Builders of small and mid-size powerboats need one rocker switch panel for the helm that feeds eight circuits (pumps, lights, horn, electronics) from a single fused DC supply. The helmsman works it standing, in spray and sun, often in gloves. He must see at a glance which loads have power: a circuit's lamp may glow only while its load is live. Each circuit needs its own overload protection, which he can restore from the front without tools or spare parts. Circuit names differ from boat to boat.

The installer cuts one opening in the console, connects the supply and the load wires, and fixes the panel from the front. The boat's load wires end in standard 6.3 x 0.8 mm push-on receptacles. Yards keep spare full-size rocker switches, so the switch openings must follow that standard.

| Need | Target or limit |
|---|---|
| Volume | 10,000 panels a year |
| Supply | 12 or 24 V DC |
| Current | 15 A a circuit, 45 A in all |
| Outline on the console | at most 265 x 120 mm |
| Height above the console | at most 25 mm |
| Depth behind the console face, with wires | at most 65 mm |
| Mass, with internal wiring | at most 0.8 kg |
| Face of each rocker | at least 20 x 45 mm |
| Force to switch, at the rocker's end | 4 to 12 N |
| Front, once mounted | IP66 |
| Hard push on a rocker | 100 N |
| Push on any load connection from behind | 80 N |
| Switch opening | 21.1 x 36.8 mm |

The designer's answer:

**What the brief comes down to**

Ten thousand panels mean 80,000 switches a year, enough for dedicated moulds and dies. Three cases govern: 45 A entering at one point, a 100 N push on a rocker, and 80 N from behind as a wire is pushed on. The outline and the glove-sized rockers fix the layout.

**Fitting eight gloved thumbs into 265 mm**

1. *One row of columns, each with label, protection and rocker above one another.* A column is 87 mm high, so two rows of four would need 173 mm against the 120 allowed. Protection beside each rocker would need at least 24.5 + 15 = 39.5 mm a column, or 316 mm.
2. *Columns at 26 mm, with 30 mm across the middle.* Caps are 23.5 x 50.5 mm on 24.5 mm flanges. The wider middle makes room for the centre screws: the lower one's 8 mm head clears the flange corners by 0.8 mm, and at 26 mm it would hit them. The plate comes to 237 x 108 mm.
3. *Plate of 3 mm aluminium 5052-H32.* Take 100 N mid-span over the 76 mm opening, carried only by the two 4.9 mm webs beside one cut-out: 1,900 N·mm / (2 x 7.35 mm³) = 129 MPa, below a yield of about 190. By the same cautious sum 2 mm gives 291 MPa. Steel of 3 mm would weigh 440 g instead of 150 and take the panel past 0.8 kg.

**Protection that needs no spares**

4. *Push-to-reset thermal breakers, 15 A, 32 V, bought.* Fuses need spares. A breaker is a calibrated, certified safety unit, so I buy it closed. Its case is 14 mm wide and ends 32 mm behind the plate's front; with its straight receptacle it reaches 54 mm, which leaves room for the wires to turn.
5. *A silicone boot moulded over a brass nut* covers each button and seals its hole. The tripped button rises 3.5 mm and still stays clear of the dome.
6. *One tinned copper bus, 13 x 1.5 mm,* joins the breakers' line screws. Its slots are 7.5 mm long because a breaker can turn slightly in its D-hole. They leave 12.75 mm² of copper, or 3.5 A/mm² at 45 A.

**A switch that cannot stop halfway**

7. *A sprung roller on a seesaw.* Contacts moved directly by the cap would open as slowly as the finger moves, and arc. Here the stem swings 9° to either side and drags a roller along a seesaw that tips 12° to either side. The seesaw hangs on a knife edge 17.6 mm below the pivot.
8. *The roller's axle runs 1.2 mm below the knife edge.* With the rocker centred and the seesaw at angle t, the spring's room is set by 17.6 + 1.2/cos t, which is least when level. Level is therefore unstable, and the seesaw snaps over just past centre. With the axle above the edge it could rest level, half on.
9. *Spring.* About 4.8 N/mm x 3.2 mm gives 15 N at nominal sizes, and an estimated 11.5 N at rest once the play is taken up. At 15 N the roller presses with 16.1 N at 3.4 mm from the edge, and the contact acts at 9.4 mm: 5.8 N. The contacts open 3.6 mm. With the seesaw level the spring is squeezed by 4.1 mm, to 20 N, and its wire bears 8 x 20 x 3.4 / (π x 0.6³) = 800 MPa, or about 1,020 with the coil's curvature: over half the roughly 1,900 at which hard-drawn stainless wire breaks, so its fatigue life is to be worked out.
10. *Finger force.* The spring asks for 15 N x 19.7 mm x tan 21° = 113 N·mm, or 4.5 N at 25 mm. Friction, if all of it grows with the spring, should bring it to about 6.4 N greased and 9.5 N dry.

**Keeping jets out of a moving part**

11. *A ball on the stem, centred on the pivot pin, inside an O-ring.* It squeezes the ring by 0.26 mm, about 17 % of its cord, at every angle. A plain stem would shift 0.44 mm sideways at the ring's height and open a gap.
12. *A second O-ring* seals the LED, and foam seals close the flange and the console opening.

**A lamp that tells the truth**

13. The LED and a 2.2 kΩ resistor sit between the load terminal and the lamp return, after both breaker and switch. Current is (12 − 2.1)/2,200 = 4.5 mA, or 10 mA at 24 V.

**How the pieces are made**

- Faceplate: stamped, tumbled, powder coated. Webs stay above 1.5 thicknesses; the breaker holes allow for the coat.
- Cap (PC), housing (glass-filled flame-retardant PBT), stem (acetal): injection moulded with side cores, so cross holes share one direction.
- Base (the same PBT), plunger (PA6), lens (translucent PC): straight-pull moulds; the base's floor is open under its barbs.
- Terminals and seesaw: 0.8 mm brass from dies, silver plated; the lamp terminal is tinned.
- Roller: turned stainless. Boot nut: turned brass. Bus: blanked from copper strip, tumbled, as its raw edges could cut a hand, then tinned.
- Gasket, flange seals, labels: cut on steel-rule dies, self-adhesive. Labels can be printed for each boat's circuits.
- Bought: breakers, contacts, fasteners, pins, O-rings, LEDs, resistors, receptacles, lugs, ties and wire. Springs are coiled to drawing.

**Order of assembly**

1. Rivet the contacts. Stake the terminals in the base, solder in resistor and LED, hang the seesaw.
2. Grease the roller and click it into the plunger; put spring and plunger into the stem. Fit O-rings and stem in the housing and press the pin through.
3. Weld the lens in the cap, clip on the cap, stick on the flange seal, and snap the housing to the base.
4. Snap the switches into the plate from the front. Fit the breakers from behind and screw on the boots.
5. Fit bus, feed lug, jumpers, lamp chain and ties, then gasket and labels. Test every circuit.

**Check against the brief**

| Target | Verdict |
|---|---|
| 10,000 a year | met by the choice of processes |
| 12 or 24 V | breakers (32 V) and lamp (10 mA at 24 V) suit, but breaking 15 A in the switch is to be tested at both voltages |
| 15 A / 45 A | to be tested for heating; contacts are rated 20 A, but 15 A breakers trip earlier when hot, so their derating is to be worked out |
| Outline | met: 237 x 108 mm |
| Height | met: 18 + 3 + 1.35 = 22.4 mm at the boots |
| Depth | rigid parts 50 mm; about 59 mm with wires, to be tested |
| Mass | about 0.65 kg estimated, to be weighed |
| Rocker face | met: 23.5 x 50.5 mm outline, over 21 x 48 mm inside the rounded edges |
| 4 to 12 N | not sure at the low end: with a spring 10.4 mm long the loosest switches might fall to 3.2 N; at 11.2 mm it adds 4.8 x 0.8 x 19.7 x tan 21° / 25 = 1.2 N, which makes 4.4 N, a thin margin on an estimate. The loosest are to be measured against 4 N, the tightest against 12 N. The spring must be stronger again to push a rocker off the point of change (see below); its wire's stress and the 12 N limit are then to be checked anew |
| IP66 | to be tested |
| 100 N and 80 N | to be tested |
| Switch opening | missed by about 0.12 mm once coated: must be punched 21.22 x 36.92 mm |
| Installation | met: one 211 x 76 mm opening, six screws from the front, 6.3 x 0.8 mm load tabs |
| Sun | not shown: cap, lens and labels need UV-stable PC; the lamp at 4.5 mA is to be tried in full light |

Weak spots to mend or watch:

- Beside the feed bolt the bus has 11.6 mm², under the 12 I aim for. Three full circuits on one side draw all 45 A that way, so the bus must be 13.5 mm wide, which gives 12.3.
- Over the scatter of sizes the stem's O-ring may keep only 4 % squeeze. For IP66 the ball must grow or the tolerances shrink.
- The mechanism needs its grease; a rocker may now and then hang at the point of change. The contacts may then barely press and overheat at 15 A, so the spring must be strong enough to push the rocker off that point; how strong is to be worked out, and tried without grease. Friction that grows with the spring cancels the gain; if it governs, the seesaw must tip further or the roller run more freely.
- The fork holds the roller by only 0.12 mm a side until the base is on.
- The switches are open to the back at their catches, so the panel is not for spaces with petrol vapour. Many powerboats burn petrol, so the housing must be closed there and the switch pass the ignition protection test of ISO 8846, which may cost new catches.
- Some mould faces in base and plunger shut off without draft and will wear and flash; they must get draft before the moulds are cut.

Open points, not yet in the model that follows:

- These hold up its release: closed switches, stronger spring, larger cut-outs, wider bus, tighter stem seal, draft on the shut-offs, UV-stable PC.

design.py (build123d, millimetres) builds the pieces and their assembly, and ends with product, the parts list, where each made piece names the folder of its shop programs. Its other words: bodies: what moves as one, the first standing still; joins: how the copies of a body hold; joints: a tree, each at 0 in the pose drawn; stops: copies that meet at the end of a range; followers: pushed along until they touch; springs: their two ends; cables: drawn only; order: each copy with the way it comes from, and how far; show: about six seconds of the product at work; stands: false if it is held, hung or bolted down; mounted: what a wall, door or bench holds; hosted: borne by the machine named in part_of; part_of: the larger machine; in_place: wound, tied or threaded where it sits; yearly: how many are made in a year; spec: the ratings, loads, sizes and flows of such a product. Part 1 of 2:

FILE: design.py
"""Eight-circuit marine DC panel: a rocker switch and a push-to-reset thermal breaker for each circuit.

Sizes are given with z out of the panel and y up it; z = 0 is the faceplate's front unless a piece says otherwise.
"""
from math import cos, radians, sin, tan

from build123d import *


# Panel
PLATE_W, PLATE_H, PLATE_R = 237, 108, 6.5
PLATE_T = 3
PITCH, MIDDLE = 26, 30
COLUMNS = sorted(side * (MIDDLE / 2 + k * PITCH) for side in (-1, 1) for k in range(4))
LABEL_Y, BREAKER_Y, SWITCH_Y = 40.5, 21.5, -16
LABEL_W, LABEL_H, LABEL_R = 17, 10, 1.5
SCREW_X, SCREW_Y = 108, 43.5
LABEL_T, SCREW_HOLE, SCREW_L = 0.25, 4.8, 19
SCREWS = [(x, y) for y in (SCREW_Y, -SCREW_Y) for x in (-SCREW_X, 0, SCREW_X)]
CUTOUT_W, CUTOUT_L, CUTOUT_R = 21.1, 36.8, 0.5  # standard 0.830 x 1.450 in cut-out for full-size rockers
NECK_HOLE, NECK_HOLE_FLAT = 9.8, 4.3  # once coated, the standard 9.7 D-hole for a 3/8 in bushing
GASKET_T, OPENING_W, OPENING_H, OPENING_R = 2, 211, 76, 3  # the screws squeeze it to 1.35 on the console
GASKET_HOLE = 3.2  # hugs the root of the screw's thread
BUS_L, BUS_W, BUS_T, BUS_R, STUD_D, STUD_L, STUD_HOLE = 198, 13, 1.5, 2, 5, 12, 5.3  # an M5 bolt takes the feed lug
BUS_SLOT_W, BUS_SLOT_L = 4.5, 7.5  # each M4 screw may stand 1.7 off, as its breaker turns in the D-hole

# Tabs, contacts, draft and play
TAB_W, TAB_T, TAB_L, TAB_TIP, TAB_HOLE, TAB_HOLE_AT = 6.35, 0.8, 8.5, 1, 1.7, 4.5  # IEC 61210 push-on tab 6.3 x 0.8
CONTACT_D, CONTACT_H, CONTACT_SHANK, CONTACT_HOLE, CONTACT_AT = 5, 1.5, 2.5, 2.6, 9
DRAFT, LONG_DRAFT, ROOT_R, DIE_R = 1, 0.6, 0.5, 0.4
PLAY = 0.2  # across a moulded seat

# Switch cap and lens, about the pivot
CAP_W, CAP_L, CAP_R, CAP_EDGE = 23.5, 50.5, 3, 0.7
CROWN, KNEE, CAP_END = 8, (17, 5.5), 3.8  # heights of the curved face
CAP_ROOF, CAP_SKIRT, CAP_KEEL, RELEASE = 1.8, 1.2, 2.6, 0.25
GRIP_AT, GRIP_PITCH, GRIP_R, GRIP_DEPTH = 13, 2.75, 1.15, 0.6
LENS_W, LENS_H, LENS_Y = 14.5, 1.5, GRIP_AT - GRIP_PITCH
LENS_SEAT, LENS_TOP, LENS_RIM = 4.6, 7, 1

# Switch housing and base
FLANGE_W, FLANGE_L = 24.5, CAP_L
SEAL_T, FLANGE_Z, FLANGE_TOP = 1.5, 1, 3  # on the coated plate the foam seal is squeezed by 35 %
HEEL_T, HEEL_Z = 1.5, 0.35  # heels under the flange's ends take a hard push on the rocker to the plate
BODY_W, BODY_L, BODY_WALL, SPIGOT_L = 20.6, 32, 1.3, 36.4
WELL_D, WELL_TOP, RING_SEAT, RING_FLOOR, RING_Z, STEM_HOLE = 14, 4.8, 11, 2.6, 3.35, 9
EAR_X, EAR_T, EAR_W, PIN_D, PIN_L = 5.25, 2.2, 6, 2, 22
PIN_IN_STEM, PIN_HOLE = PIN_D - 0.06, PIN_D + PLAY  # 0.2 under the pin's ridges in the stem; greased in the ears, free in the cap
LED_Z, LED_BOSS, LED_SEAT, LED_SEAT_TOP, LED_LEAD_IN, LED_HOLE = 1.1, 7.4, 4.6, 3.5, 0.9, 3.2
LED_LEAD, LEAD_X, LEAD_CRANK, POST_D, POST_WEB, BARRIER_X, RESISTOR_X = 0.5, 1.27, 8, 4.4, 1.4, 5.75, 6.55
LAMP_X, LAMP_Y, LAMP_W, LAMP_H = -4.2, LENS_Y - 0.5, 8.4, 5
BASE_T, WING_W, WING_T, WING_CATCH, PEG_D, PEG_H = 2.4, 8, 1.4, 0.8, 2.4, 4
HOOK_X, HOOK_W, HOOK_T, HOOK_H, BARB, BARB_H = 8.5, 6, 1.2, 12, 0.9, 2.4
WINDOW_W, WINDOW_H, WINDOW_SILL = HOOK_W + 2 * PLAY, BARB_H + PLAY, HOOK_H - PLAY / 2  # the barbs clear the sills before the rim seats
SEAL_OUTLINE, SEAL_OPENING = (FLANGE_W, FLANGE_L - 2 * HEEL_T - 2 * PLAY, CAP_R - HEEL_T), (BODY_W + PLAY, SPIGOT_L + PLAY, CUTOUT_R)

# Switch mechanism
SWING, TIP = 9, 12  # degrees of rocker and seesaw to either side
PIVOT_Z, ARM = 6.1, 17.6  # the pivot, and from there down to the knife edge that the seesaw hangs on
BALL_D, HEAD_H, SOCKET, SOCKET_Z = 10, 5.4, 7, 1.8
STEM_D, STEM_L, BORE_D, BORE_END = 6.8, 17, 4.7, 2.2  # plunger, roller and ball run in contact grease
PLUNGER_D, PLUNGER_L, PLUNGER_TOE, PLUNGER_WEB, PLUNGER_IN, PLUNGER_OUT = 4.4, 9.5, 1, (2.3, 3.5), 1.5, 1.5  # free to follow play and contact wear
CATCH_X, CATCH_W, CATCH_Z = 2.65, 1.2, 8.3  # the plunger's barbs
ROLLER_D, ROLLER_W, AXLE_D, AXLE_L, AXLE_THROAT = 4, 1.6, 1.2, 4, 0.95  # the throat holds the roller only until the base is on
SEESAW_W, SEESAW_NOSE, SEESAW_TAIL, DROP = 5.8, 12, 6, 3.2  # its track hangs this far under the knife edge
HANGER_ROOT, HANGER_END, HANGER_TOP, VEE = (-6.5, -3), 1.6, 1.6, 28
FULCRUM_W, PRONG_GAP, PRONG_H, PRONG_LEAN, KNIFE_L, REST_D = 10.4, SEESAW_W + 2 * PLAY, 5.2, 45, 2.1, 2.5
FOOT_W, FOOT_FRONT, FOOT_BACK, FOOT_BEND, BEND_R, CONTACT_R = 13.6, 3.5, 2.4, 3, 0.8, 10
FULCRUM_Z = PIVOT_Z - ARM
CROWN_CENTRE = Vector(0, -CONTACT_AT, CONTACT_R - CONTACT_H - DROP - TAB_T).rotate(Axis.X, TIP)  # of the moving contact's face, from the knife edge
FIXED_Y = CROWN_CENTRE.Y + 2 * CONTACT_R * sin(radians(TIP / 2))
FULCRUM_H = 2 * CONTACT_R * cos(radians(TIP / 2)) - CROWN_CENTRE.Z - CONTACT_R + CONTACT_H + TAB_T  # the contacts meet with the seesaw tipped
FLOOR_Z = FULCRUM_Z - FULCRUM_H
KNIFE = Vector(0, TAB_T / 2, KNIFE_L).rotate(Axis.X, PRONG_LEAN)  # the knife edge, from the prongs' bend
SUPPLY_Y, LOAD_Y = -KNIFE.Y, FIXED_Y - FOOT_BEND - BEND_R - TAB_T / 2
REACH = (ARM * cos(radians(TIP)) + DROP - ROLLER_D / 2) / cos(radians(SWING + TIP))  # pivot to the roller's axle
CAP_RIM = CAP_L / 2 * tan(radians(SWING)) - (PIVOT_Z - FLANGE_TOP) / cos(radians(SWING))  # the cap's ends stop on the flange
SWITCH_SPRING = dict(wire=0.6, outer=4, active_coils=6, free_length=11.2, fitted_length=round(REACH - PLUNGER_L - BORE_END, 2))

# Boot, and the breaker, which is bought as a unit
BOOT_D, BOOT_DOME = 15, 12.4
BOOT_STEP, BOOT_H, BOOT_TOP, BOOT_BORE, BOOT_LIP = 11, 18, 1, 8.2, 0.4
NUT_D, NUT_H, NUT_BORE, NUT_THREAD = 12, 10, 8.6, 8.7
THREAD_D, THREAD_PITCH, NECK_L, NECK_FLAT, BACKING_T = 9.525, 0.941, 12.6, 4, 2.4  # 3/8-27 UNS bushing
CASE_W, CASE_T, CASE_BACK, CASE_R = 30, 14, -32, 2
OUTPUT_Y, LINE_Y, LINE_W, LINE_H, LINE_LEG, LINE_SCREW, LINE_THREAD = -10.5, 7.5, 8, 7, 5.5, 4, 2.5
SEMS_L = 6.3  # an M4 x 8 screw, beyond its two washers
BUTTON_D, BUTTON_TOP, BUTTON_TRAVEL, OVERTRAVEL = 5.5, 12.5, 3.5, 1
CASE_FRONT = -PLATE_T - BACKING_T
NECK_TOP, BUS_Z = CASE_FRONT + NECK_L, CASE_BACK - LINE_H

CUT = Mode.SUBTRACT


def pad(w, l, z0, z1, at=(0, 0), r=0, draft=0, mode=Mode.ADD):
    """A rectangle w x l at z0, extruded to z1 and narrowing that way by the draft."""
    with BuildSketch(Plane.XY.offset(z0)) as outline:
        with Locations(at):
            RectangleRounded(w, l, r) if r else Rectangle(w, l)
    return extrude(outline.sketch, z1 - z0, taper=draft, mode=mode)


def boss(d, z0, z1, at=(0, 0), draft=0, mode=Mode.ADD):
    """A circle at z0, extruded to z1 and narrowing that way by the draft."""
    with BuildSketch(Plane.XY.offset(z0)) as outline:
        with Locations(at):
            Circle(d / 2)
    return extrude(outline.sketch, z1 - z0, taper=draft, mode=mode)


def both_sides(right):
    """The corners of a symmetric outline, from those up its right side."""
    return [*right, *((-x, y) for x, y in reversed(right))]


def tab_side(tip, root):
    """The corners up the right side of a push-on tab that points down y."""
    return [(TAB_W / 2 - TAB_TIP, tip), (TAB_W / 2, tip + TAB_TIP), (TAB_W / 2, root)]


# ---------------------------------------------------------------- panel

def make_faceplate():
    with BuildSketch() as d_hole:
        Circle(NECK_HOLE / 2)
        split(bisect_by=Plane.YZ.offset(NECK_HOLE_FLAT), keep=Keep.BOTTOM)
    with BuildPart() as plate:
        with BuildSketch():
            RectangleRounded(PLATE_W, PLATE_H, PLATE_R)
            with Locations([(x, SWITCH_Y) for x in COLUMNS]):
                RectangleRounded(CUTOUT_W, CUTOUT_L, CUTOUT_R, mode=CUT)
            with Locations([(x, BREAKER_Y) for x in COLUMNS]):
                add(d_hole.sketch, mode=CUT)
            with Locations(SCREWS):
                Circle(SCREW_HOLE / 2, mode=CUT)
        extrude(amount=-PLATE_T)
    return plate.part


def make_gasket():
    with BuildPart() as gasket:
        with BuildSketch():
            RectangleRounded(PLATE_W, PLATE_H, PLATE_R)
            RectangleRounded(OPENING_W, OPENING_H, OPENING_R, mode=CUT)
            with Locations(SCREWS):
                Circle(GASKET_HOLE / 2, mode=CUT)
        extrude(amount=GASKET_T)
    return gasket.part


def make_label():
    with BuildPart() as label:
        pad(LABEL_W, LABEL_H, 0, LABEL_T, r=LABEL_R)
    return label.part


def make_bus():
    with BuildPart() as bus:
        with BuildSketch():
            RectangleRounded(BUS_L, BUS_W, BUS_R)
            Circle(STUD_HOLE / 2, mode=CUT)
            with Locations([(x, 0) for x in COLUMNS]):
                SlotOverall(BUS_SLOT_L, BUS_SLOT_W, mode=CUT)
        extrude(amount=BUS_T)
    return bus.part


# ---------------------------------------------------------------- rocker switch

def cap_face():
    """The cap's face from its middle to one end, as (y, z): crowned, then a slightly hollow finger pad."""
    with BuildLine() as face:
        crown = TangentArc((0, CROWN), KNEE, tangent=(1, 0))
        TangentArc(KNEE, (CAP_L / 2, CAP_END), tangent=crown % 1)
    return face.edges()


def cap_side(drop=0):
    """The cap seen from the side, or the room under its roof; the rim is a vee, to let it rock."""
    with BuildPart() as side:
        with BuildSketch(Plane.YZ):
            with BuildLine():
                add(cap_face())
                Polyline((CAP_L / 2, CAP_END), (CAP_L / 2, CAP_RIM), (PIN_D, -CAP_KEEL), (0, -CAP_KEEL))
                mirror(about=Plane.YZ)
            make_face()
        extrude(amount=CAP_W, both=True)
    return Pos(0, 0, -drop) * side.part


def shoulder(body, z):
    """The edge round the curved face, which lies above z."""
    return [e for e in body.edges() if e.bounding_box().min.Z > z - 0.1 and (abs(e.center().X) > CAP_W / 4 or abs(e.center().Y) > KNEE[0] + 1)]


def make_cap():
    crown = cap_face()[0]
    radius = crown.radius + GRIP_R - GRIP_DEPTH
    grooves = [(y, crown.arc_center.Y + (radius ** 2 - y ** 2) ** 0.5) for y in (s * (GRIP_AT + k * GRIP_PITCH) for s in (-1, 1) for k in (-1, 0, 1))]
    inner = CAP_W / 2 - CAP_SKIRT
    with BuildPart() as room:
        pad(2 * inner, CAP_L - 2 * CAP_SKIRT, -CAP_KEEL, CROWN, r=CAP_R - CAP_SKIRT, draft=DRAFT)
        add(cap_side(CAP_ROOF), mode=Mode.INTERSECT)
        fillet(shoulder(room, CAP_END - CAP_ROOF), ROOT_R)
    with BuildPart() as cap:
        pad(CAP_W, CAP_L, -CAP_KEEL, CROWN + 1, r=CAP_R, draft=DRAFT)
        add(cap_side(), mode=Mode.INTERSECT)
        fillet(shoulder(cap, CAP_END), CAP_EDGE)
        add(room.part, mode=CUT)
        with BuildSketch(Plane.YZ):
            with Locations(grooves):
                Circle(GRIP_R)
            Circle(PIN_HOLE / 2)  # clips over the pin's ends
        extrude(amount=CAP_W, both=True, mode=CUT)
        with BuildSketch(Plane.XZ):  # lead-in for the pin
            Polygon(*both_sides([(inner + 0.7, -CAP_KEEL), (inner - 0.1, -PIN_D / 2 - 0.5)]), align=None)
        extrude(amount=PIN_D / 2 + 0.3, both=True, mode=CUT)
        with BuildSketch():  # chamfers in the holes let the cap be prised off the pin
            mouth = inner - CAP_KEEL * tan(radians(DRAFT))
            Polygon(*both_sides([(mouth + RELEASE, 0), (mouth + RELEASE, PIN_HOLE / 2), (mouth - RELEASE, PIN_HOLE / 2 + 2 * RELEASE)]), align=None)
        revolve(axis=Axis.X, mode=CUT)
        pad(SOCKET - PLAY, SOCKET - PLAY, CROWN - CAP_ROOF + 0.2, SOCKET_Z, r=1.2, draft=LONG_DRAFT)  # drives the stem
        pad(SOCKET - 2.6, SOCKET - 2.6, SOCKET_Z, CROWN - CAP_ROOF, draft=LONG_DRAFT, mode=CUT)
        pad(LENS_W + 3, LENS_H + 3, LENS_SEAT + 1.2, LENS_SEAT, (0, LENS_Y), r=1, draft=DRAFT)  # seat of the lens
        with BuildSketch(Plane.XY.offset(LENS_SEAT)):
            with Locations((0, LENS_Y)):
                SlotOverall(LENS_W + PLAY, LENS_H + PLAY)
        extrude(amount=CROWN, mode=CUT)
    return cap.part


def make_lens():
    with BuildPart() as lens:
        pad(LENS_W + 2 * LENS_RIM, LENS_H + 2 * LENS_RIM, 0, -LENS_RIM, r=0.8, draft=DRAFT)
        with BuildSketch():
            SlotOverall(LENS_W, LENS_H)
        extrude(amount=LENS_TOP - LENS_SEAT)
        fillet(lens.edges().group_by(Axis.Z)[-1], 0.4)
    return lens.part


def body_rim():
    """Width and length of the housing's open end."""
    lean = 2 * (FLANGE_Z - FLOOR_Z) * tan(radians(LONG_DRAFT))
    return BODY_W - lean, BODY_L - lean


def make_housing():
    rim_w, rim_l = body_rim()
    lamp = (0, LENS_Y)
    with BuildPart() as housing:
        pad(FLANGE_W, FLANGE_L, FLANGE_Z, FLANGE_TOP, r=CAP_R, draft=DRAFT)
        pad(FLANGE_W, FLANGE_L, FLANGE_Z, HEEL_Z, r=CAP_R, draft=DRAFT)
        pad(2 * FLANGE_W, FLANGE_L - 2 * HEEL_T, FLANGE_Z, 0, draft=-DRAFT, mode=CUT)
        pad(BODY_W, BODY_L, FLANGE_Z, FLOOR_Z, r=2, draft=LONG_DRAFT)
        with BuildSketch(Plane.YZ.offset(WING_W / 2 + 2)):  # ribs centre it in the cut-out
            Polygon((-BODY_L / 2 + 0.5, -3 * PLATE_T), (BODY_L / 2 - 0.5, -3 * PLATE_T), (SPIGOT_L / 2 - 0.1, -PLATE_T), (SPIGOT_L / 2, FLANGE_Z),
                    (-SPIGOT_L / 2, FLANGE_Z), (0.1 - SPIGOT_L / 2, -PLATE_T), align=None)
        mirror(extrude(amount=BODY_WALL), Plane.YZ)
        pad(rim_w - 2 * BODY_WALL, rim_l - 2 * BODY_WALL, FLOOR_Z, FLANGE_Z, r=0.8, draft=LONG_DRAFT, mode=CUT)
        fillet(housing.faces().sort_by_distance((0, 0, FLANGE_Z))[0].edges(), ROOT_R)
        boss(WELL_D, FLANGE_TOP, WELL_TOP, draft=DRAFT)
        boss(LED_BOSS, FLANGE_TOP, WELL_TOP, lamp, draft=DRAFT)
        for side in (-1, 1):
            pad(EAR_T, EAR_W, FLANGE_TOP, PIVOT_Z + EAR_W / 2, (side * (EAR_X + EAR_T / 2), 0), r=0.5, draft=LONG_DRAFT)
        boss(RING_SEAT, RING_FLOOR, WELL_TOP, mode=CUT)
        boss(RING_SEAT, WELL_TOP, PIVOT_Z + EAR_W / 2, draft=-LONG_DRAFT, mode=CUT)  # the seat's core draws out between the ears
        boss(STEM_HOLE, FLANGE_Z, WELL_TOP, mode=CUT)
        boss(LED_SEAT, FLANGE_Z, LED_SEAT_TOP, lamp, mode=CUT)
        boss(LED_SEAT, FLANGE_Z + LED_LEAD_IN, FLANGE_Z, lamp, draft=-30, mode=CUT)  # leads the O-ring in
        boss(LED_HOLE, FLANGE_Z, WELL_TOP, lamp, mode=CUT)
        with BuildSketch(Plane.YZ):
            with Locations((0, PIVOT_Z)):
                Circle(PIN_HOLE / 2)
            with Locations((0, FLOOR_Z + WINDOW_SILL + WINDOW_H / 2)):
                Rectangle(WINDOW_W, WINDOW_H)  # windows for the base's hooks
        extrude(amount=FLANGE_W, both=True, mode=CUT)
    return housing.part


def make_flange_seal():
    with BuildPart() as seal:
        with BuildSketch():
            RectangleRounded(*SEAL_OUTLINE)
            RectangleRounded(*SEAL_OPENING, mode=CUT)
        extrude(amount=SEAL_T)
    return seal.part


STEM_WINDOW_H = PLUNGER_OUT + PLUNGER_L - CATCH_Z + PLUNGER_IN
STEM_WINDOW_Z = CATCH_Z - REACH - PLUNGER_OUT + STEM_WINDOW_H / 2


def make_stem():
    """z = 0 is the pivot, and the centre of the ball that the O-ring seals on."""
    with BuildPart() as stem:
        Sphere(BALL_D / 2, arc_size2=0, align=(Align.CENTER, Align.CENTER, Align.MAX))
        pad(BALL_D + 0.1, BALL_D + 0.1, 0, HEAD_H, r=2, draft=DRAFT)
        boss(STEM_D, 0, -STEM_L, draft=LONG_DRAFT)
        fillet(stem.edges().filter_by_position(Axis.Z, -BALL_D / 2, -BALL_D / 2 + 1.5), ROOT_R)
        pad(SOCKET, SOCKET, HEAD_H, SOCKET_Z, r=1.2, draft=LONG_DRAFT, mode=CUT)
        boss(BORE_D, -STEM_L, -BORE_END, draft=LONG_DRAFT, mode=CUT)
        with BuildSketch(Plane.YZ):
            Circle(PIN_IN_STEM / 2)
            with Locations((0, STEM_WINDOW_Z)):  # windows for the plunger's barbs
                Rectangle(CATCH_W + PLAY, STEM_WINDOW_H)
        extrude(amount=BALL_D, both=True, mode=CUT)
    return stem.part


def make_plunger():
    """z = 0 is the roller's axle, which clicks into the fork. Barbs on two sprung legs keep plunger and spring in the stem, and the roller square."""
    with BuildPart() as plunger:
        boss(PLUNGER_D, CATCH_Z, -PLUNGER_TOE, draft=LONG_DRAFT)
        boss(PLUNGER_D, CATCH_Z, PLUNGER_L, draft=LONG_DRAFT)
        with BuildSketch(Plane.XZ):
            Polygon(*both_sides([(CATCH_X, CATCH_Z), (CATCH_X, CATCH_Z + 0.3), (PLUNGER_D / 2 - 0.2, PLUNGER_L)]), align=None)
        extrude(amount=CATCH_W / 2, both=True)
        for floor, end in zip(PLUNGER_WEB, (-PLUNGER_TOE, PLUNGER_L)):
            pad(ROLLER_W + PLAY, 2 * PLUNGER_D, floor, end, draft=-LONG_DRAFT, mode=CUT)
        with BuildSketch(Plane.YZ):
            Circle((AXLE_D + PLAY) / 2)
            Polygon(*both_sides([(AXLE_D / 2 + 0.1, -PLUNGER_TOE), (AXLE_THROAT / 2, 0.3 - PLUNGER_TOE), (AXLE_THROAT / 2, 0)]), align=None)
        extrude(amount=PLUNGER_D, both=True, mode=CUT)
    return plunger.part


def make_roller():
    with BuildPart() as roller:
        boss(ROLLER_D, -ROLLER_W / 2, ROLLER_W / 2)
        fillet(roller.edges().filter_by(GeomType.CIRCLE), 0.2)
        boss(AXLE_D, -AXLE_L / 2, AXLE_L / 2)
    return roller.part


VEE_TOP = DIE_R / cos(radians(VEE)) - DIE_R
HANGER = [  # y, z and corner radius, from the top of its bend and round the vee
    (HANGER_ROOT[0], BEND_R - DROP, 0), (HANGER_ROOT[0], HANGER_TOP, DIE_R), (HANGER_END, HANGER_TOP, DIE_R),
    *((y, VEE_TOP - abs(y) * tan(radians(VEE)), DIE_R) for y in (HANGER_END, 0, HANGER_ROOT[1])), (HANGER_ROOT[1], BEND_R - DROP, 0)]


def make_seesaw():
    """The origin is the knife edge, in the vees of two hangers. The roller's axle runs 1.2 below it, so the seesaw
    cannot rest level: it stays put until the roller has passed under the edge, and then snaps over."""
    with BuildPart() as seesaw:
        pad(SEESAW_W, SEESAW_NOSE + SEESAW_TAIL, -DROP, -DROP - TAB_T, (0, (SEESAW_TAIL - SEESAW_NOSE) / 2))
        boss(CONTACT_HOLE, -DROP, -DROP - TAB_T, (0, -CONTACT_AT), mode=CUT)
        with BuildSketch(Plane.YZ.offset(SEESAW_W / 2 + BEND_R)) as hanger:
            Polygon(*(corner[:2] for corner in HANGER), align=None)
            fillet(hanger.vertices().sort_by(Axis.Y)[2:], DIE_R)
        wall = extrude(amount=TAB_T, dir=(1, 0, 0))
        bend = revolve(wall.faces().sort_by(Axis.Z)[0], Axis((SEESAW_W / 2, 0, BEND_R - DROP), (0, 1, 0)), 90)
        mirror([wall, bend], Plane.YZ)
    return seesaw.part


WING_ROOT, WING_TIP, WING_H = CUTOUT_L / 2 - 0.4, CUTOUT_L / 2 + WING_CATCH, -PLATE_T - FLOOR_Z
TAB_SLOT = (TAB_W + 0.45, TAB_T + 0.1)

TAIL_POCKET = (TAB_W + 0.6, FIXED_Y - LOAD_Y + 2.2, 0, -1, (0, (FIXED_Y + LOAD_Y + 2.2) / 2))  # under the fixed contact and its terminal's bend


def arm(*sections):
    """A tapering arm through rectangles (w, l, x, y, z), and its mirror image at the other end or side."""
    with BuildPart() as one:
        for w, l, x, y, z in sections:
            with BuildSketch(Plane(origin=(x, y, z))):
                Rectangle(w, l)
        loft(ruled=True)
    return add([one.part, Rot(0, 0, 180) * one.part])

def make_switch_base():
    """z = 0 is the floor, on which the housing stands."""
    rim_w, rim_l = body_rim()
    tail = Vector(0, SEESAW_TAIL, -DROP - TAB_T).rotate(Axis.X, -TIP)
    inset = 2 * BODY_WALL + PLAY + PEG_D
    with BuildPart() as rest:  # its top slopes with the tipped seesaw, so that the roller's load keeps the vees on the knife edges
        boss(REST_D, FULCRUM_H + tail.Z + 1, 0, (0, tail.Y), draft=-DRAFT)
        split(bisect_by=Plane(Pos(0, tail.Y, FULCRUM_H + tail.Z) * Rot(-TIP, 0, 0)), keep=Keep.BOTTOM)
    with BuildPart() as base:
        pad(rim_w, rim_l, 0, -BASE_T, r=1.8, draft=DRAFT)
        pad(WING_W, 2 * WING_ROOT, 0, -BASE_T, draft=DRAFT)
        arm((WING_W, WING_T, 0, WING_ROOT - WING_T / 2, 0), (WING_W - 0.6, 2, 0, WING_TIP - 1, WING_H))  # wings spring out behind the plate
        arm((HOOK_T + 0.2, HOOK_W, HOOK_X - HOOK_T / 2 - 0.2, 0, 0), (HOOK_T, HOOK_W - 0.2, HOOK_X - HOOK_T / 2, 0, HOOK_H))  # hooks hold the housing
        roots = [at for s in (-1, 1) for at in ((s * (HOOK_X - HOOK_T), 0, 0), (0, s * (WING_ROOT - WING_T), 0))]
        fillet([base.edges().sort_by_distance(at)[0] for at in roots], ROOT_R)
        arm((HOOK_T + BARB, HOOK_W - 0.2, HOOK_X + (BARB - HOOK_T) / 2, 0, HOOK_H), (1, HOOK_W - 0.3, HOOK_X - 0.65, 0, HOOK_H + BARB_H))
        for side in (-1, 1):
            pad(WING_W - 0.6, 1, WING_H, WING_H + 1.2, (0, side * (WING_TIP - 1.5)), draft=DRAFT)
            pad(rim_w - 2 * HOOK_X + 0.2, HOOK_W, 0, -BASE_T, (side * rim_w / 2, 0), mode=CUT)
        add(rest.part)  # stops the seesaw when off
        for corner in GridLocations(rim_w - inset, rim_l - inset, 2, 2).local_locations:  # pegs centre the housing
            boss(PEG_D, 0, PEG_H, corner.position, draft=5)
        boss(POST_D, LED_Z - FLOOR_Z, 0, (0, LENS_Y), draft=-LONG_DRAFT)  # carries the LED, with a groove for each lead
        for side in (-1, 1):
            pad(POST_D, 3 * LED_LEAD, LED_Z - FLOOR_Z, 0, (side * (POST_WEB + POST_D) / 2, LENS_Y), draft=LONG_DRAFT, mode=CUT)
        pad(0.9, 3.5, 0, 2.5, (BARRIER_X, SUPPLY_Y), draft=LONG_DRAFT)  # parts the resistor's lead from the supply terminal
        pad(*TAIL_POCKET, draft=DRAFT, mode=CUT)
        for y in (LOAD_Y, SUPPLY_Y):
            pad(*TAB_SLOT, 0, -BASE_T, (0, y), mode=CUT)
        pad(*TAB_SLOT[::-1], 0, -BASE_T, (LAMP_X, LAMP_Y), mode=CUT)
    return base.part


LUG_W, LUG_H = 1.1, 0.8  # staked out of the tabs' edges under the base
TAB_END = -BASE_T - LUG_H - TAB_L
KNEE_Z = FULCRUM_H - KNIFE.Z
LAMP_OUTLINE = both_sides([*tab_side(TAB_END, 0), (LAMP_W / 2, 0), (LAMP_W / 2, LAMP_H)])


def tab(outline, staked, y=0):
    """A flat push-on tab that points down z, with the lugs that are staked out of it."""
    with BuildSketch(Plane.XZ.offset(-y)) as blank:
        Polygon(*outline, align=None)
        with Locations((0, TAB_END + TAB_HOLE_AT)):
            Circle(TAB_HOLE / 2, mode=CUT)
    extrude(blank.sketch, TAB_T / 2, both=True)
    if staked:
        pad(TAB_W + 2 * LUG_W, TAB_T, -BASE_T, -BASE_T - LUG_H, (0, y))


def make_supply_terminal(staked=True):
    """Two prongs stand beside the seesaw's track. Their ends are bent over, so that one corner points up as a knife edge."""
    end = Vector(0, 0, KNIFE_L).rotate(Axis.X, PRONG_LEAN)
    with BuildPart() as terminal:
        with BuildSketch(Plane.YZ):
            with BuildLine():
                FilletPolyline((0, 0), (0, KNEE_Z), (end.Y, KNEE_Z + end.Z), radius=BEND_R + TAB_T / 2)
            trace(line_width=TAB_T)
        extrude(amount=FULCRUM_W / 2, both=True)
        pad(PRONG_GAP, 2 * KNIFE_L, FULCRUM_H - PRONG_H, FULCRUM_H + 1, mode=CUT)
        tab(both_sides(tab_side(TAB_END, 0)), staked)
    return terminal.part


def make_lamp_terminal(staked=True):
    with BuildPart() as terminal:
        tab(LAMP_OUTLINE, staked)
    return terminal.part


def make_load_terminal(staked=True):
    """The foot carries the fixed contact at its origin; the tab is bent down through the base."""
    tab_y = LOAD_Y - FIXED_Y
    with BuildPart() as terminal:
        with BuildSketch(Plane.YZ):
            with BuildLine():
                FilletPolyline((0, TAB_T / 2), (tab_y, TAB_T / 2), (tab_y, -BASE_T), radius=BEND_R + TAB_T / 2)
            trace(line_width=TAB_T)
        extrude(amount=TAB_W / 2, both=True)
        tab(both_sides(tab_side(TAB_END, -BASE_T)), staked, tab_y)
        pad(FOOT_W, FOOT_FRONT + FOOT_BACK, 0, TAB_T, (0, (FOOT_FRONT - FOOT_BACK) / 2))
        boss(CONTACT_HOLE, 0, TAB_T, mode=CUT)
    return terminal.part


# ---------------------------------------------------------------- breaker boot

def make_boot_nut(thread=THREAD_D):
    """Knurled outside, for the rubber to grip. The plain land above the thread shuts on the boot's mould core."""
    with BuildPart() as nut:
        boss(NUT_D, 0, NUT_H)
        boss(NUT_BORE, 0, NUT_H, mode=CUT)
        boss(thread, 0, NUT_THREAD, mode=CUT)
    return nut.part


def make_boot():
    """Moulded over its nut, whose top is z = 0. The nut seats on the plate, which presses the lip into the lowest 2 mm of the rim."""
    inner = BOOT_BORE / 2
    centre = BOOT_H - BOOT_TOP - inner
    with BuildPart() as boot:
        with BuildSketch(Plane.XZ.shift_origin((0, 0, -NUT_H))) as section:
            with BuildLine():
                Polyline((inner, centre), (inner + 0.05, NUT_H), (NUT_D / 2, NUT_H), (NUT_D / 2, 0), (NUT_D / 2 + 0.5, -BOOT_LIP), (BOOT_D / 2 - 0.5, -BOOT_LIP),
                         (BOOT_D / 2, 0), (BOOT_D / 2, BOOT_STEP), (BOOT_DOME / 2, BOOT_STEP))
                top = CenterArc((0, centre), inner + BOOT_TOP, 90, -50)
                TangentArc(top @ 1, (BOOT_DOME / 2, BOOT_STEP), tangent=top % 1)
                Line((0, BOOT_H), (0, BOOT_H - BOOT_TOP))
                CenterArc((0, centre), inner, 0, 90)
            make_face()
            fillet(section.vertices().group_by(Axis.X)[-1].sort_by(Axis.Y)[-1], 1)
        revolve(axis=Axis.Z)
    return boot.part


# ---------------------------------------------------------------- springs and bought parts

def make_spring(size):
    with BuildPart() as spring:
        boss(size["outer"], 0, size["fitted_length"])
        boss(size["outer"] - 2 * size["wire"], 0, size["fitted_length"], mode=CUT)
    return spring.part


def make_breaker():
    """A closed, calibrated unit. Its line terminal is bent to take the bus on a screw; its output is a push-on tab."""
    with BuildPart() as breaker:
        boss(THREAD_D, CASE_FRONT, NECK_TOP)
        chamfer(breaker.edges().group_by(Axis.Z)[-1], 0.7)
        split(bisect_by=Plane.YZ.offset(NECK_FLAT), keep=Keep.BOTTOM)  # keys it to the plate
        pad(CASE_T, CASE_W, CASE_FRONT, CASE_BACK, r=CASE_R)
        boss(BUTTON_D + PLAY, NECK_TOP, CASE_FRONT - OVERTRAVEL, mode=CUT)
        with BuildSketch(Plane.YZ):
            with Locations((OUTPUT_Y, CASE_BACK - TAB_L)):
                Polygon(*both_sides(tab_side(0, TAB_L)), align=None)
                with Locations((0, TAB_HOLE_AT)):
                    Circle(TAB_HOLE / 2, mode=CUT)
        extrude(amount=TAB_T / 2, both=True)
        with BuildSketch(Plane.XZ.offset(-LINE_Y)):
            with BuildLine():
                FilletPolyline((-LINE_LEG, CASE_BACK), (-LINE_LEG, BUS_Z + TAB_T / 2), (LINE_LEG, BUS_Z + TAB_T / 2), radius=BEND_R + TAB_T / 2)
            trace(line_width=TAB_T)
        extrude(amount=LINE_W / 2, both=True)
        boss(LINE_SCREW + 2 * TAB_T, BUS_Z, BUS_Z + LINE_THREAD, (0, LINE_Y))
        boss(LINE_SCREW, BUS_Z, BUS_Z + LINE_THREAD, (0, LINE_Y), mode=CUT)
    return breaker.part


def make_button():
    with BuildPart() as button:
        boss(BUTTON_D, CASE_FRONT, BUTTON_TOP)
        fillet(button.edges().group_by(Axis.Z)[-1], 0.8)
    return button.part


def make_bus_screw():
    """z = 0 is under the plain washer; the spring washer lies between that and the head."""
    with BuildPart() as screw:
        boss(8, 1.7, 4.8)
        fillet(screw.edges().group_by(Axis.Z)[-1], 1.6)
        boss(7.6, 0.8, 1.7)
        boss(9, 0, 0.8)
        boss(LINE_SCREW, 0, -SEMS_L)
        for w, l in ((4.4, 1), (1, 4.4)):  # cross recess
            pad(w, l, 4.8, 2.6, mode=CUT)
    return screw.part


def make_screw():
    with BuildPart() as screw:
        with BuildSketch(Plane.XZ):
            with BuildLine():
                Polyline((0, 3.5), (0, -SCREW_L), (0.4, -SCREW_L), (2.1, 3.4 - SCREW_L), (2.1, 0), (4, 0), (4, 1.8))
                TangentArc((0, 3.5), (4, 1.8), tangent=(1, 0))
            make_face()
        revolve(axis=Axis.Z)
        for plane in (Plane.XZ, Plane.YZ):  # cross recess
            with BuildSketch(plane):
                Polygon((-0.8, 0.8), (0.8, 0.8), (2.5, 3.6), (-2.5, 3.6), align=None)
            extrude(amount=0.5, both=True, mode=CUT)
        with BuildSketch(Plane.XY.offset(3.6)):  # the recess's flanks meet in a pyramid
            RegularPolygon(2.4, 4)
        extrude(amount=-2.4, taper=25, mode=CUT)
    return screw.part


def make_contact(grip):
    """As riveted through a strip of this thickness; the silver face points up."""
    with BuildPart() as contact:
        boss(CONTACT_D, 0, CONTACT_H)
        with Locations((0, 0, CONTACT_H - CONTACT_R)):
            Sphere(CONTACT_R, mode=Mode.INTERSECT)
        boss(CONTACT_SHANK, 0, -grip)
        boss(1.5 * CONTACT_SHANK, -grip, -grip - 0.8)
    return contact.part


def make_pin():
    with BuildPart() as pin:
        boss(PIN_D, 0, PIN_L)
        chamfer(pin.edges().filter_by(GeomType.CIRCLE), RELEASE)
        with BuildSketch(Plane.XY.offset(PIN_L / 3)):  # beside each groove stand ridges, 2.15 across, that bite into the stem
            with PolarLocations(PIN_D / 2, 3):
                RegularPolygon(0.2, 4)
        extrude(amount=PIN_L / 3, mode=CUT)
    return pin.part


def make_o_ring(bore, cord):
    with BuildPart() as ring:
        Torus((bore + cord) / 2, cord / 2)
    return ring.part


def make_nut(d, flats, height, collar=0):
    with BuildPart() as nut:
        with BuildSketch():
            RegularPolygon(flats / 2, 6, major_radius=False)
        extrude(amount=height)
        if collar:  # holds the nylon ring
            boss(flats - 0.5, height, height + collar)
        boss(d, 0, height + collar, mode=CUT)
    return nut.part


def make_washer():
    with BuildPart() as washer:
        boss(10, 0, 1)
        boss(5.3, 0, 1, mode=CUT)
    return washer.part


def make_stud():
    """A hexagon bolt through the bus."""
    with BuildPart() as stud:
        with BuildSketch():
            RegularPolygon(4, 6, major_radius=False)
        extrude(amount=3.5)
        boss(STUD_D, 0, -STUD_L)
    return stud.part


def make_led():
    """The leads run down its post; the cathode is cranked over to the lamp terminal, the anode to the resistor."""
    floor = FLOOR_Z - LED_Z
    with BuildPart() as led:
        boss(3, 0, 5.15)
        fillet(led.edges().group_by(Axis.Z)[-1], 1.45)
        boss(3.8, 0, 1)
        for start, end, foot in ((-LEAD_X, LAMP_X + (TAB_T + LED_LEAD) / 2, 1), (LEAD_X, RESISTOR_X + LED_LEAD, 0)):
            with BuildSketch(Plane.XZ):
                with BuildLine():
                    FilletPolyline((start, 0), (start, floor + LEAD_CRANK), (end, floor + LEAD_CRANK), (end, floor + foot), radius=1)
                trace(line_width=LED_LEAD)
            extrude(amount=LED_LEAD / 2, both=True)
    return led.part


def make_resistor():
    with BuildPart() as resistor:
        boss(LED_LEAD, FIXED_Y, LENS_Y + LED_LEAD)
        boss(1.8, 4, 7.6)
    return resistor.part


RECEPTACLE_GRIP, RECEPTACLE_L = 7.5, 21
LUG_PALM, PALM_T, BARREL_D, BARREL_END, LUG_ANGLE = 9.5, 1.7, 5.5, 18.25, 30
FEED_D, JUMPER_D, RETURN_D = 5, 3.2, 2.2  # 6, 2.5 and 0.75 mm2
TIE_W, TIE_T, TIE_AT, TAILS_AT = 3.6, 1.2, 54, (80, 58)  # between the columns
FEED_Y, FEED_Z = BUS_W / 2 + 0.5, BUS_T + FEED_D / 2  # the feed lies along the bus's lower edge, beside the screws
BUS_BUNDLE = [(-BUS_W / 2, 0), (BUS_W / 2, 0), (FEED_Y + FEED_D / 2, BUS_T), (FEED_Y + FEED_D / 2, BUS_T + FEED_D), (FEED_Y - FEED_D / 2, BUS_T + FEED_D), (-BUS_W / 2, BUS_T)]
TAIL_BUNDLE = both_sides([((FEED_D + RETURN_D) / 2, 0), ((FEED_D + RETURN_D) / 2, FEED_D)])


def make_lug():
    with BuildPart() as lug:
        boss(LUG_PALM, 0, PALM_T)
        pad(5, LUG_PALM, 0, PALM_T, (2.5, 0))
        boss(5.3, 0, PALM_T, mode=CUT)
        with BuildSketch(Plane.YZ.offset(5)):
            with Locations((0, PALM_T / 2)):
                RectangleRounded(LUG_PALM, PALM_T, 0.3)
        with BuildSketch(Plane.YZ.offset(BARREL_END - 8)) as barrel:
            with Locations((0, BARREL_D / 2)):
                RectangleRounded(BARREL_D, BARREL_D, BARREL_D / 2 - 0.02)
        loft()
        extrude(barrel.sketch, 8)
        with BuildSketch(Plane.YZ.offset(BARREL_END)):
            with Locations((0, BARREL_D / 2)):
                Circle(1.9)
        extrude(amount=-8, mode=CUT)
    return lug.part


def make_tie(corners):
    """As drawn tight round a bundle of this outline."""
    with BuildSketch(Plane.YZ) as bundle:
        Polygon(*corners, align=None)
        fillet(bundle.vertices().group_by(Axis.Y)[-1], FEED_D / 2 - 0.1)
    with BuildPart() as tie:
        extrude(offset(bundle.sketch, TIE_T, mode=Mode.PRIVATE), TIE_W / 2, both=True)
        pad(6.2, 6.4, 0, -4.6, r=1.2)
        pad(TIE_W + 0.6, 2 * TIE_T, -TIE_T, -4.6, mode=CUT)
        pad(TIE_W, TIE_T, -TIE_T, -4.6)  # the tail, cut flush
        extrude(bundle.sketch, TIE_W, both=True, mode=CUT)
    return tie.part


def make_receptacle():
    """Its mouth is at z = 0 and the wire leaves down z."""
    with BuildPart() as receptacle:
        pad(9, 4.4, 0, -11, r=1)
        boss(5, -11, -RECEPTACLE_L)
        pad(TAB_W + 0.05, TAB_T - 0.06, 0, -RECEPTACLE_GRIP - 0.5, mode=CUT)
    return receptacle.part


# ---------------------------------------------------------------- places

PANEL = Pos(0, 0, PLATE_H / 2) * Rot(90, 0, 0)
SWITCHES = [PANEL * Pos(x, SWITCH_Y) for x in COLUMNS]
ROCKERS = [s * Pos(0, 0, PIVOT_Z) * Rot(-SWING, 0, 0) for s in SWITCHES]  # pressed at the top: on
SEESAWS = [s * Pos(0, 0, FULCRUM_Z) * Rot(TIP, 0, 0) for s in SWITCHES]
FLOORS = [s * Pos(0, 0, FLOOR_Z) for s in SWITCHES]
BREAKERS = [PANEL * Pos(x, BREAKER_Y) for x in COLUMNS]
FEED = PANEL * Pos(0, BREAKER_Y + LINE_Y, BUS_Z) * Rot(180, 0, 0)
FEED_LUG = FEED * Pos(0, 0, BUS_T) * Rot(0, 0, LUG_ANGLE)
TAILS = FEED * Pos(*TAILS_AT, BUS_T)
SUPPLY_PLUGS = [f * Pos(0, SUPPLY_Y, TAB_END + RECEPTACLE_GRIP) for f in FLOORS]
LAMP_PLUGS = [f * Pos(LAMP_X, LAMP_Y, TAB_END + RECEPTACLE_GRIP) for f in FLOORS]
BREAKER_PLUGS = [b * Pos(0, OUTPUT_Y, CASE_BACK - TAB_L + RECEPTACLE_GRIP) for b in BREAKERS]
ACROSS = Rot(0, 0, 90)


def copies(piece, places, at=Location()):
    return [place * at * piece for place in places]


if __name__ == "__main__":
    contact, receptacle = make_contact(TAB_T), make_receptacle()
    assembly = Compound(children=[
        PANEL * make_faceplate(),  # Faceplate-1
        PANEL * Pos(0, 0, -PLATE_T - GASKET_T) * make_gasket(),  # Gasket-1
        *copies(make_label(), [PANEL * Pos(x, LABEL_Y) for x in COLUMNS]),  # Label
        *copies(make_screw(), [PANEL * Pos(*at) for at in SCREWS]),  # Mounting screw
        *copies(make_housing(), SWITCHES),  # Switch housing
        *copies(make_flange_seal(), SWITCHES),  # Flange seal
        *copies(make_o_ring(8, 1.5), SWITCHES, Pos(0, 0, RING_Z)),  # Stem O-ring
        *copies(make_o_ring(3, 1), SWITCHES, Pos(0, LENS_Y, LED_Z + 1.5)),  # Lamp O-ring
        *copies(make_led(), SWITCHES, Pos(0, LENS_Y, LED_Z)),  # LED
        *copies(make_cap(), ROCKERS),  # Rocker cap
        *copies(make_lens(), ROCKERS, Pos(0, LENS_Y, LENS_SEAT)),  # Lens
        *copies(make_stem(), ROCKERS),  # Stem
        *copies(make_pin(), ROCKERS, Pos(-PIN_L / 2, 0, 0) * Rot(0, 90, 0)),  # Pivot pin
        *copies(make_spring(SWITCH_SPRING), ROCKERS, Pos(0, 0, PLUNGER_L - REACH)),  # Switch spring
        *copies(make_plunger(), ROCKERS, Pos(0, 0, -REACH)),  # Plunger
        *copies(make_roller(), ROCKERS, Pos(0, 0, -REACH) * Rot(0, 90, 0)),  # Roller
        *copies(make_seesaw(), SEESAWS),  # Seesaw
        *copies(contact, SEESAWS, Pos(0, -CONTACT_AT, -DROP - TAB_T) * Rot(180, 0, 0)),  # Moving contact
        *copies(make_switch_base(), FLOORS),  # Switch base
        *copies(make_supply_terminal(), FLOORS, Pos(0, SUPPLY_Y)),  # Supply terminal
        *copies(make_lamp_terminal(), FLOORS, Pos(LAMP_X, LAMP_Y) * ACROSS),  # Lamp terminal
        *copies(make_load_terminal(), FLOORS, Pos(0, FIXED_Y)),  # Load terminal
        *copies(contact, FLOORS, Pos(0, FIXED_Y, TAB_T)),  # Fixed contact
        *copies(make_resistor(), FLOORS, Pos(RESISTOR_X, 0, TAB_T + LED_LEAD / 2) * Rot(-90, 0, 0)),  # Resistor
        *copies(make_breaker(), BREAKERS),  # Breaker
        *copies(make_button(), BREAKERS),  # Reset button
        *copies(make_nut(THREAD_D, 12.7, BACKING_T), BREAKERS, Pos(0, 0, CASE_FRONT)),  # Backing nut
        *copies(make_boot_nut(), BREAKERS),  # Boot nut
        *copies(make_boot(), BREAKERS, Pos(0, 0, NUT_H)),  # Boot
        FEED * make_bus(),  # Bus bar-1
        *copies(make_bus_screw(), [FEED * Pos(x, 0, BUS_T) for x in COLUMNS]),  # Bus screw
        FEED * Rot(180, 0, 0) * make_stud(),  # Feed stud-1
        FEED_LUG * make_lug(),  # Feed lug-1
        FEED * Pos(0, 0, BUS_T + PALM_T) * make_washer(),  # Feed washer-1
        FEED * Pos(0, 0, BUS_T + PALM_T + 1) * make_nut(STUD_D, 8, 4.7, collar=1.5),  # Feed nut-1
        FEED * Pos(TIE_AT, 0) * make_tie(BUS_BUNDLE),  # Feed tie-1
        TAILS * Pos(RETURN_D / 2, 0) * ACROSS * make_tie(TAIL_BUNDLE),  # Tail tie-1
        *copies(receptacle, BREAKER_PLUGS, ACROSS),  # Breaker receptacle
        *copies(receptacle, SUPPLY_PLUGS),  # Supply receptacle
        *copies(receptacle, LAMP_PLUGS, ACROSS),  # Lamp receptacle
    ])


# ---------------------------------------------------------------- product

def made(folder, material, finish, **more):
    return {"folder": folder, "material": material, "finish": finish, **more}


def point(place, *xyz):
    return [round(v, 3) for v in (place * Pos(*xyz)).position]


def way(place, *xyz):
    return [round(b - a, 4) for a, b in zip(place.position, (place * Pos(*xyz)).position)]


def each(rows):
    """The rows for all eight circuits; a circuit's number is also that of its copies."""
    return [row for n in range(1, len(COLUMNS) + 1) for row in rows(n)]

def joins(n):
    pairs = [("Rocker cap", "Lens", "weld"),  # ultrasonic: a ridge on the lens's rim melts away
             ("Rocker cap", "Pivot pin", "snap"), ("Pivot pin", "Stem", "press"), ("Switch base", "Switch housing", "snap"), ("Flange seal", "Switch housing", "glue"),
             ("Plunger", "Stem", "snap"), ("Roller", "Plunger", "snap"),
             ("Supply terminal", "Switch base", "stake"), ("Lamp terminal", "Switch base", "stake"), ("Load terminal", "Switch base", "stake"),
             ("Moving contact", "Seesaw", "stake"), ("Fixed contact", "Load terminal", "stake"),
             ("Resistor", "Load terminal", "solder"), ("Resistor", "LED", "solder"), ("LED", "Lamp terminal", "solder"), ("Boot", "Boot nut", "overmould"),
             # a receptacle grips its tab with sprung rolls and a dimple in the tab's hole, and can be pulled off
             ("Breaker receptacle", "Breaker", "press"), ("Supply receptacle", "Supply terminal", "press"), ("Lamp receptacle", "Lamp terminal", "press")]
    return [*([f"{a}-{n}", f"{b}-{n}", how] for a, b, how in pairs),
            [f"Switch base-{n}", "Faceplate-1", "snap"], [f"Label-{n}", "Faceplate-1", "glue"]]


def joints(n):
    """The sprung roller bears on the seesaw to one side of the knife edge, and so holds both seesaw and rocker past centre."""
    rocker, held = ROCKERS[n - 1], [f"Roller-{n}", f"Seesaw-{n}"]
    return [
        {"name": f"rocker {n}", "type": "hinge", "on": "frame", "moves": f"rocker {n}", "at": point(rocker, 0, 0, 0), "axis": RIGHT, "range": [0, 2 * SWING], "holds_by": held},
        # The seesaw is never moved alone: it snaps over just after the rocker has passed its centre
        {"name": f"seesaw {n}", "type": "hinge", "on": "frame", "moves": f"seesaw {n}", "at": point(SEESAWS[n - 1], 0, 0, 0), "axis": RIGHT, "range": [-2 * TIP, 0], "holds_by": held},
        # The plunger works over 1 mm between seesaw and spring; its barbs stop it only until the base is on
        {"name": f"plunger {n}", "type": "slide", "on": f"rocker {n}", "moves": f"plunger {n}", "at": point(rocker, 0, 0, -REACH), "axis": way(rocker, 0, 0, 1), "range": [0, PLUNGER_IN]},
        {"name": f"roller {n}", "type": "hinge", "on": f"plunger {n}", "moves": f"roller {n}", "at": point(rocker, 0, 0, -REACH), "axis": RIGHT},
        # The button springs out when the breaker trips; a finger dents the boot to push it in, where it latches
        {"name": f"button {n}", "type": "slide", "on": "frame", "moves": f"button {n}", "at": point(BREAKERS[n - 1], 0, 0, 0), "axis": FRONT, "range": [-OVERTRAVEL, BUTTON_TRAVEL],
         "holds_by": [f"Reset button-{n}", f"Breaker-{n}"]}]


def wire(d, finish, *stations):
    return {"d": d, "finish": finish, "through": [["frame", point(place, *at), heading] for place, at, heading in stations]}


def put(n, name, side, travel=30, **more):
    return {"put": [f"{name}-{n}"], "from": side, "travel": travel, **more}


def group(name, steps, side, travel=45):
    return [{"group": name, "steps": steps}, {"put": [f"@{name}"], "from": side, "travel": travel}]


def switch_steps(n):
    """Nothing is loose in the housing when it comes down on the base, where the seesaw hangs by its weight."""
    stem, seesaw = way(ROCKERS[n - 1], 0, 0, 1), way(SEESAWS[n - 1], 0, 0, -1)
    below = [-v for v in stem]
    base = [put(n, "Switch base", FRONT), put(n, "Supply terminal", FRONT), put(n, "Lamp terminal", FRONT),
            *group(f"load contact {n}", [put(n, "Load terminal", FRONT), put(n, "Fixed contact", FRONT)], FRONT),
            put(n, "Resistor", FRONT), put(n, "LED", FRONT),
            *group(f"seesaw contact {n}", [put(n, "Seesaw", FRONT), put(n, "Moving contact", seesaw)], FRONT)]
    actuator = [put(n, "Stem", stem), put(n, "Switch spring", below), *group(f"fork {n}", [put(n, "Plunger", below), put(n, "Roller", below)], below)]
    return group(f"switch {n}", [
        put(n, "Switch housing", FRONT), put(n, "Stem O-ring", FRONT), put(n, "Lamp O-ring", BACK), *group(f"actuator {n}", actuator, stem), put(n, "Pivot pin", RIGHT),
        *group(f"cap {n}", [put(n, "Rocker cap", FRONT), put(n, "Lens", below)], stem), put(n, "Flange seal", BACK), *group(f"base {n}", base, BACK)], FRONT)


def breaker_steps(n):
    return [*group(f"breaker {n}", [{"put": [f"Breaker-{n}", f"Reset button-{n}"]}, put(n, "Backing nut", FRONT)], BACK),
            *group(f"boot {n}", [put(n, "Boot nut", FRONT), put(n, "Boot", FRONT)], FRONT)]  # the boot leaves its mould on the nut, and is screwed on with it


def all_of(name, count=len(COLUMNS)):
    return [f"{name}-{n + 1}" for n in range(count)]


def flip(off, *circuits):
    """The rocker's roller passes under the knife edge and tips the seesaw the other way."""
    return {"move": dict(pair for n in circuits for pair in ((f"rocker {n}", 2 * SWING * off), (f"seesaw {n}", -2 * TIP * off))), "seconds": 0.35}


def move_all(joint, to, seconds):
    return {"move": dict(each(lambda n: [(f"{joint} {n}", to)])), "seconds": seconds}


def lamps(on, seconds):
    return {"light": on, "seconds": seconds}


RIGHT, FRONT, BACK, DOWN = [1, 0, 0], [0, -1, 0], [0, 1, 0], [0, 0, -1]
WIRE_END = (0, 0, -RECEPTACLE_L)
CONTACT = {"bought": "silver contact rivet 5 x 1.5, shank 2.5 x 3, 20 A", "material": "copper", "finish": "silver", "grams": 0.38, "set": True}  # faced with silver tin oxide for pumps and lamps
RECEPTACLE = {"bought": "insulated push-on receptacle 6.3 x 0.8, 1.5-2.5 mm2, 20 A", "material": "brass, tinned, in a nylon sleeve", "finish": "#5b9bd5 plastic", "grams": 1.2}
TIE = {"bought": "cable tie 3.6 x 140, nylon, 180 N", "material": "pa66", "finish": "black plastic", "grams": 0.3, "flexible": True}
THREAD = {"d": THREAD_D, "pitch": THREAD_PITCH}
M4 = {"d": LINE_SCREW, "pitch": 0.7}
BREAKER = "push-to-reset thermal circuit breaker 15 A 32 V DC, 2500 A breaking, trip-free, ignition protected UL 1500 / ISO 8846, 3/8-27 bushing, M4 line terminal, 6.3 load tab"

product = {
    "name": "Eight-circuit rocker switch and breaker panel",
    "yearly": 10000,
    "pieces": {
        "Faceplate": made("faceplate", "aluminium 5052-H32", "#1f1f1f paint"),
        "Gasket": made("gasket", "foam", "black foam"),
        "Label": made("label", "PC", "#151515 plastic"),
        "Bus bar": made("bus", "copper", "tin"),
        "Rocker cap": made("cap", "PC", "#303134 plastic"),
        "Lens": made("lens", "PC", "light grey translucent plastic"),
        "Switch housing": made("housing", "PBT-GF30 V0", "black plastic"),
        "Flange seal": made("flange_seal", "foam", "black foam"),
        "Stem": made("stem", "acetal (POM)", "black plastic"),
        "Plunger": made("plunger", "PA6 V0", "white plastic"),
        "Roller": made("roller", "stainless steel 304", "stainless steel"),
        "Switch spring": made("switch_spring", "stainless steel 304", "stainless steel"),
        "Seesaw": made("seesaw", "brass C260", "silver"),
        "Switch base": made("switch_base", "PBT-GF30 V0", "black plastic"),
        "Supply terminal": made("supply_terminal", "brass C260", "silver", set=True),
        "Lamp terminal": made("lamp_terminal", "brass C260", "tin", set=True),
        "Load terminal": made("load_terminal", "brass C260", "silver", set=True),
        "Boot nut": made("boot_nut", "brass C360", "nickel", threads=[{"male": False, **THREAD, "from": [0, 0, 0], "to": [0, 0, NUT_THREAD]}]),
        "Boot": made("boot", "silicone", "#2c2f31 rubber"),
        "Mounting screw": {"bought": f"TAPPING 4.2x{SCREW_L}", "material": "stainless steel 316", "finish": "blackened steel", "hosted": True},
        "Pivot pin": {"bought": "grooved pin 2 x 22, centre grooves, ISO 8742", "material": "stainless steel 316", "finish": "stainless steel", "grams": 0.55},
        "Stem O-ring": {"bought": "ORING 8x1.5", "material": "silicone", "finish": "black rubber"},  # 50 Shore A, greased
        "Lamp O-ring": {"bought": "ORING 3x1", "material": "silicone", "finish": "black rubber"},
        "LED": {"bought": "LED lamp 3 mm green 2.1 V 20 mA, formed leads", "material": "epoxy", "finish": "#dfeee0 plastic", "grams": 0.2},
        "Resistor": {"bought": "metal film resistor 2k2 0.4 W", "material": "ceramic", "finish": "#7fa8c9 paint", "grams": 0.1},
        "Moving contact": CONTACT, "Fixed contact": CONTACT,
        "Breaker": {"bought": BREAKER, "material": "phenolic case, brass bushing and terminals", "finish": "black plastic", "grams": 19,
                    "threads": [{"male": True, **THREAD, "from": [0, 0, NECK_TOP], "to": [0, 0, CASE_FRONT]},
                                {"male": False, **M4, "from": [0, LINE_Y, BUS_Z], "to": [0, LINE_Y, BUS_Z + LINE_THREAD]}]},
        "Reset button": {"bought": BREAKER, "material": "PBT", "finish": "red plastic", "grams": 1},
        "Bus screw": {"bought": "SEMS pan head screw M4 x 8, cross recess, captive spring and plain washers", "material": "stainless steel 304", "finish": "stainless steel", "grams": 2.3,
                      "threads": [{"male": True, **M4, "from": [0, 0, 0], "to": [0, 0, -SEMS_L]}]},
        "Backing nut": {"bought": "thin panel nut 3/8-27, hexagon 12.7, 2.4 thick", "material": "brass", "finish": "nickel", "grams": 1.5,
                        "threads": [{"male": False, **THREAD, "from": [0, 0, 0], "to": [0, 0, BACKING_T]}]},
        "Feed stud": {"bought": f"ISO4017 M{STUD_D}x{STUD_L}", "material": "stainless steel 304", "finish": "stainless steel"},
        "Feed lug": {"bought": "bare ring terminal 6 mm2, M5", "material": "copper, tinned", "finish": "tin", "grams": 2.2},
        "Feed washer": {"bought": "ISO7089 M5", "material": "stainless steel 316", "finish": "stainless steel"},
        "Feed nut": {"bought": "ISO7040 M5", "material": "stainless steel 316", "finish": "stainless steel"},
        "Feed tie": TIE, "Tail tie": TIE,  # a pull on either tail ends at the bus
        "Breaker receptacle": RECEPTACLE, "Supply receptacle": RECEPTACLE,
        "Lamp receptacle": {**RECEPTACLE, "bought": "insulated push-on receptacle 6.3 x 0.8, 0.5-1.5 mm2, 10 A", "finish": "#c0392b plastic"},  # for one or two wires of 0.75 mm2
    },
    "bodies": {"frame": ["Faceplate-1"], **dict(each(lambda n: [
        (f"rocker {n}", [f"{name}-{n}" for name in ("Rocker cap", "Lens", "Stem", "Pivot pin", "Switch spring")]), (f"plunger {n}", [f"Plunger-{n}"]),
        (f"roller {n}", [f"Roller-{n}"]), (f"seesaw {n}", [f"Seesaw-{n}", f"Moving contact-{n}"]), (f"button {n}", [f"Reset button-{n}"])]))},
    # Gasket, flange seals and labels are self-adhesive, and the tie locks by its ratchet
    "joins": [*each(joins), ["Gasket-1", "Faceplate-1", "glue"], ["Feed tie-1", "Bus bar-1", "tie"]],
    "joints": each(joints),
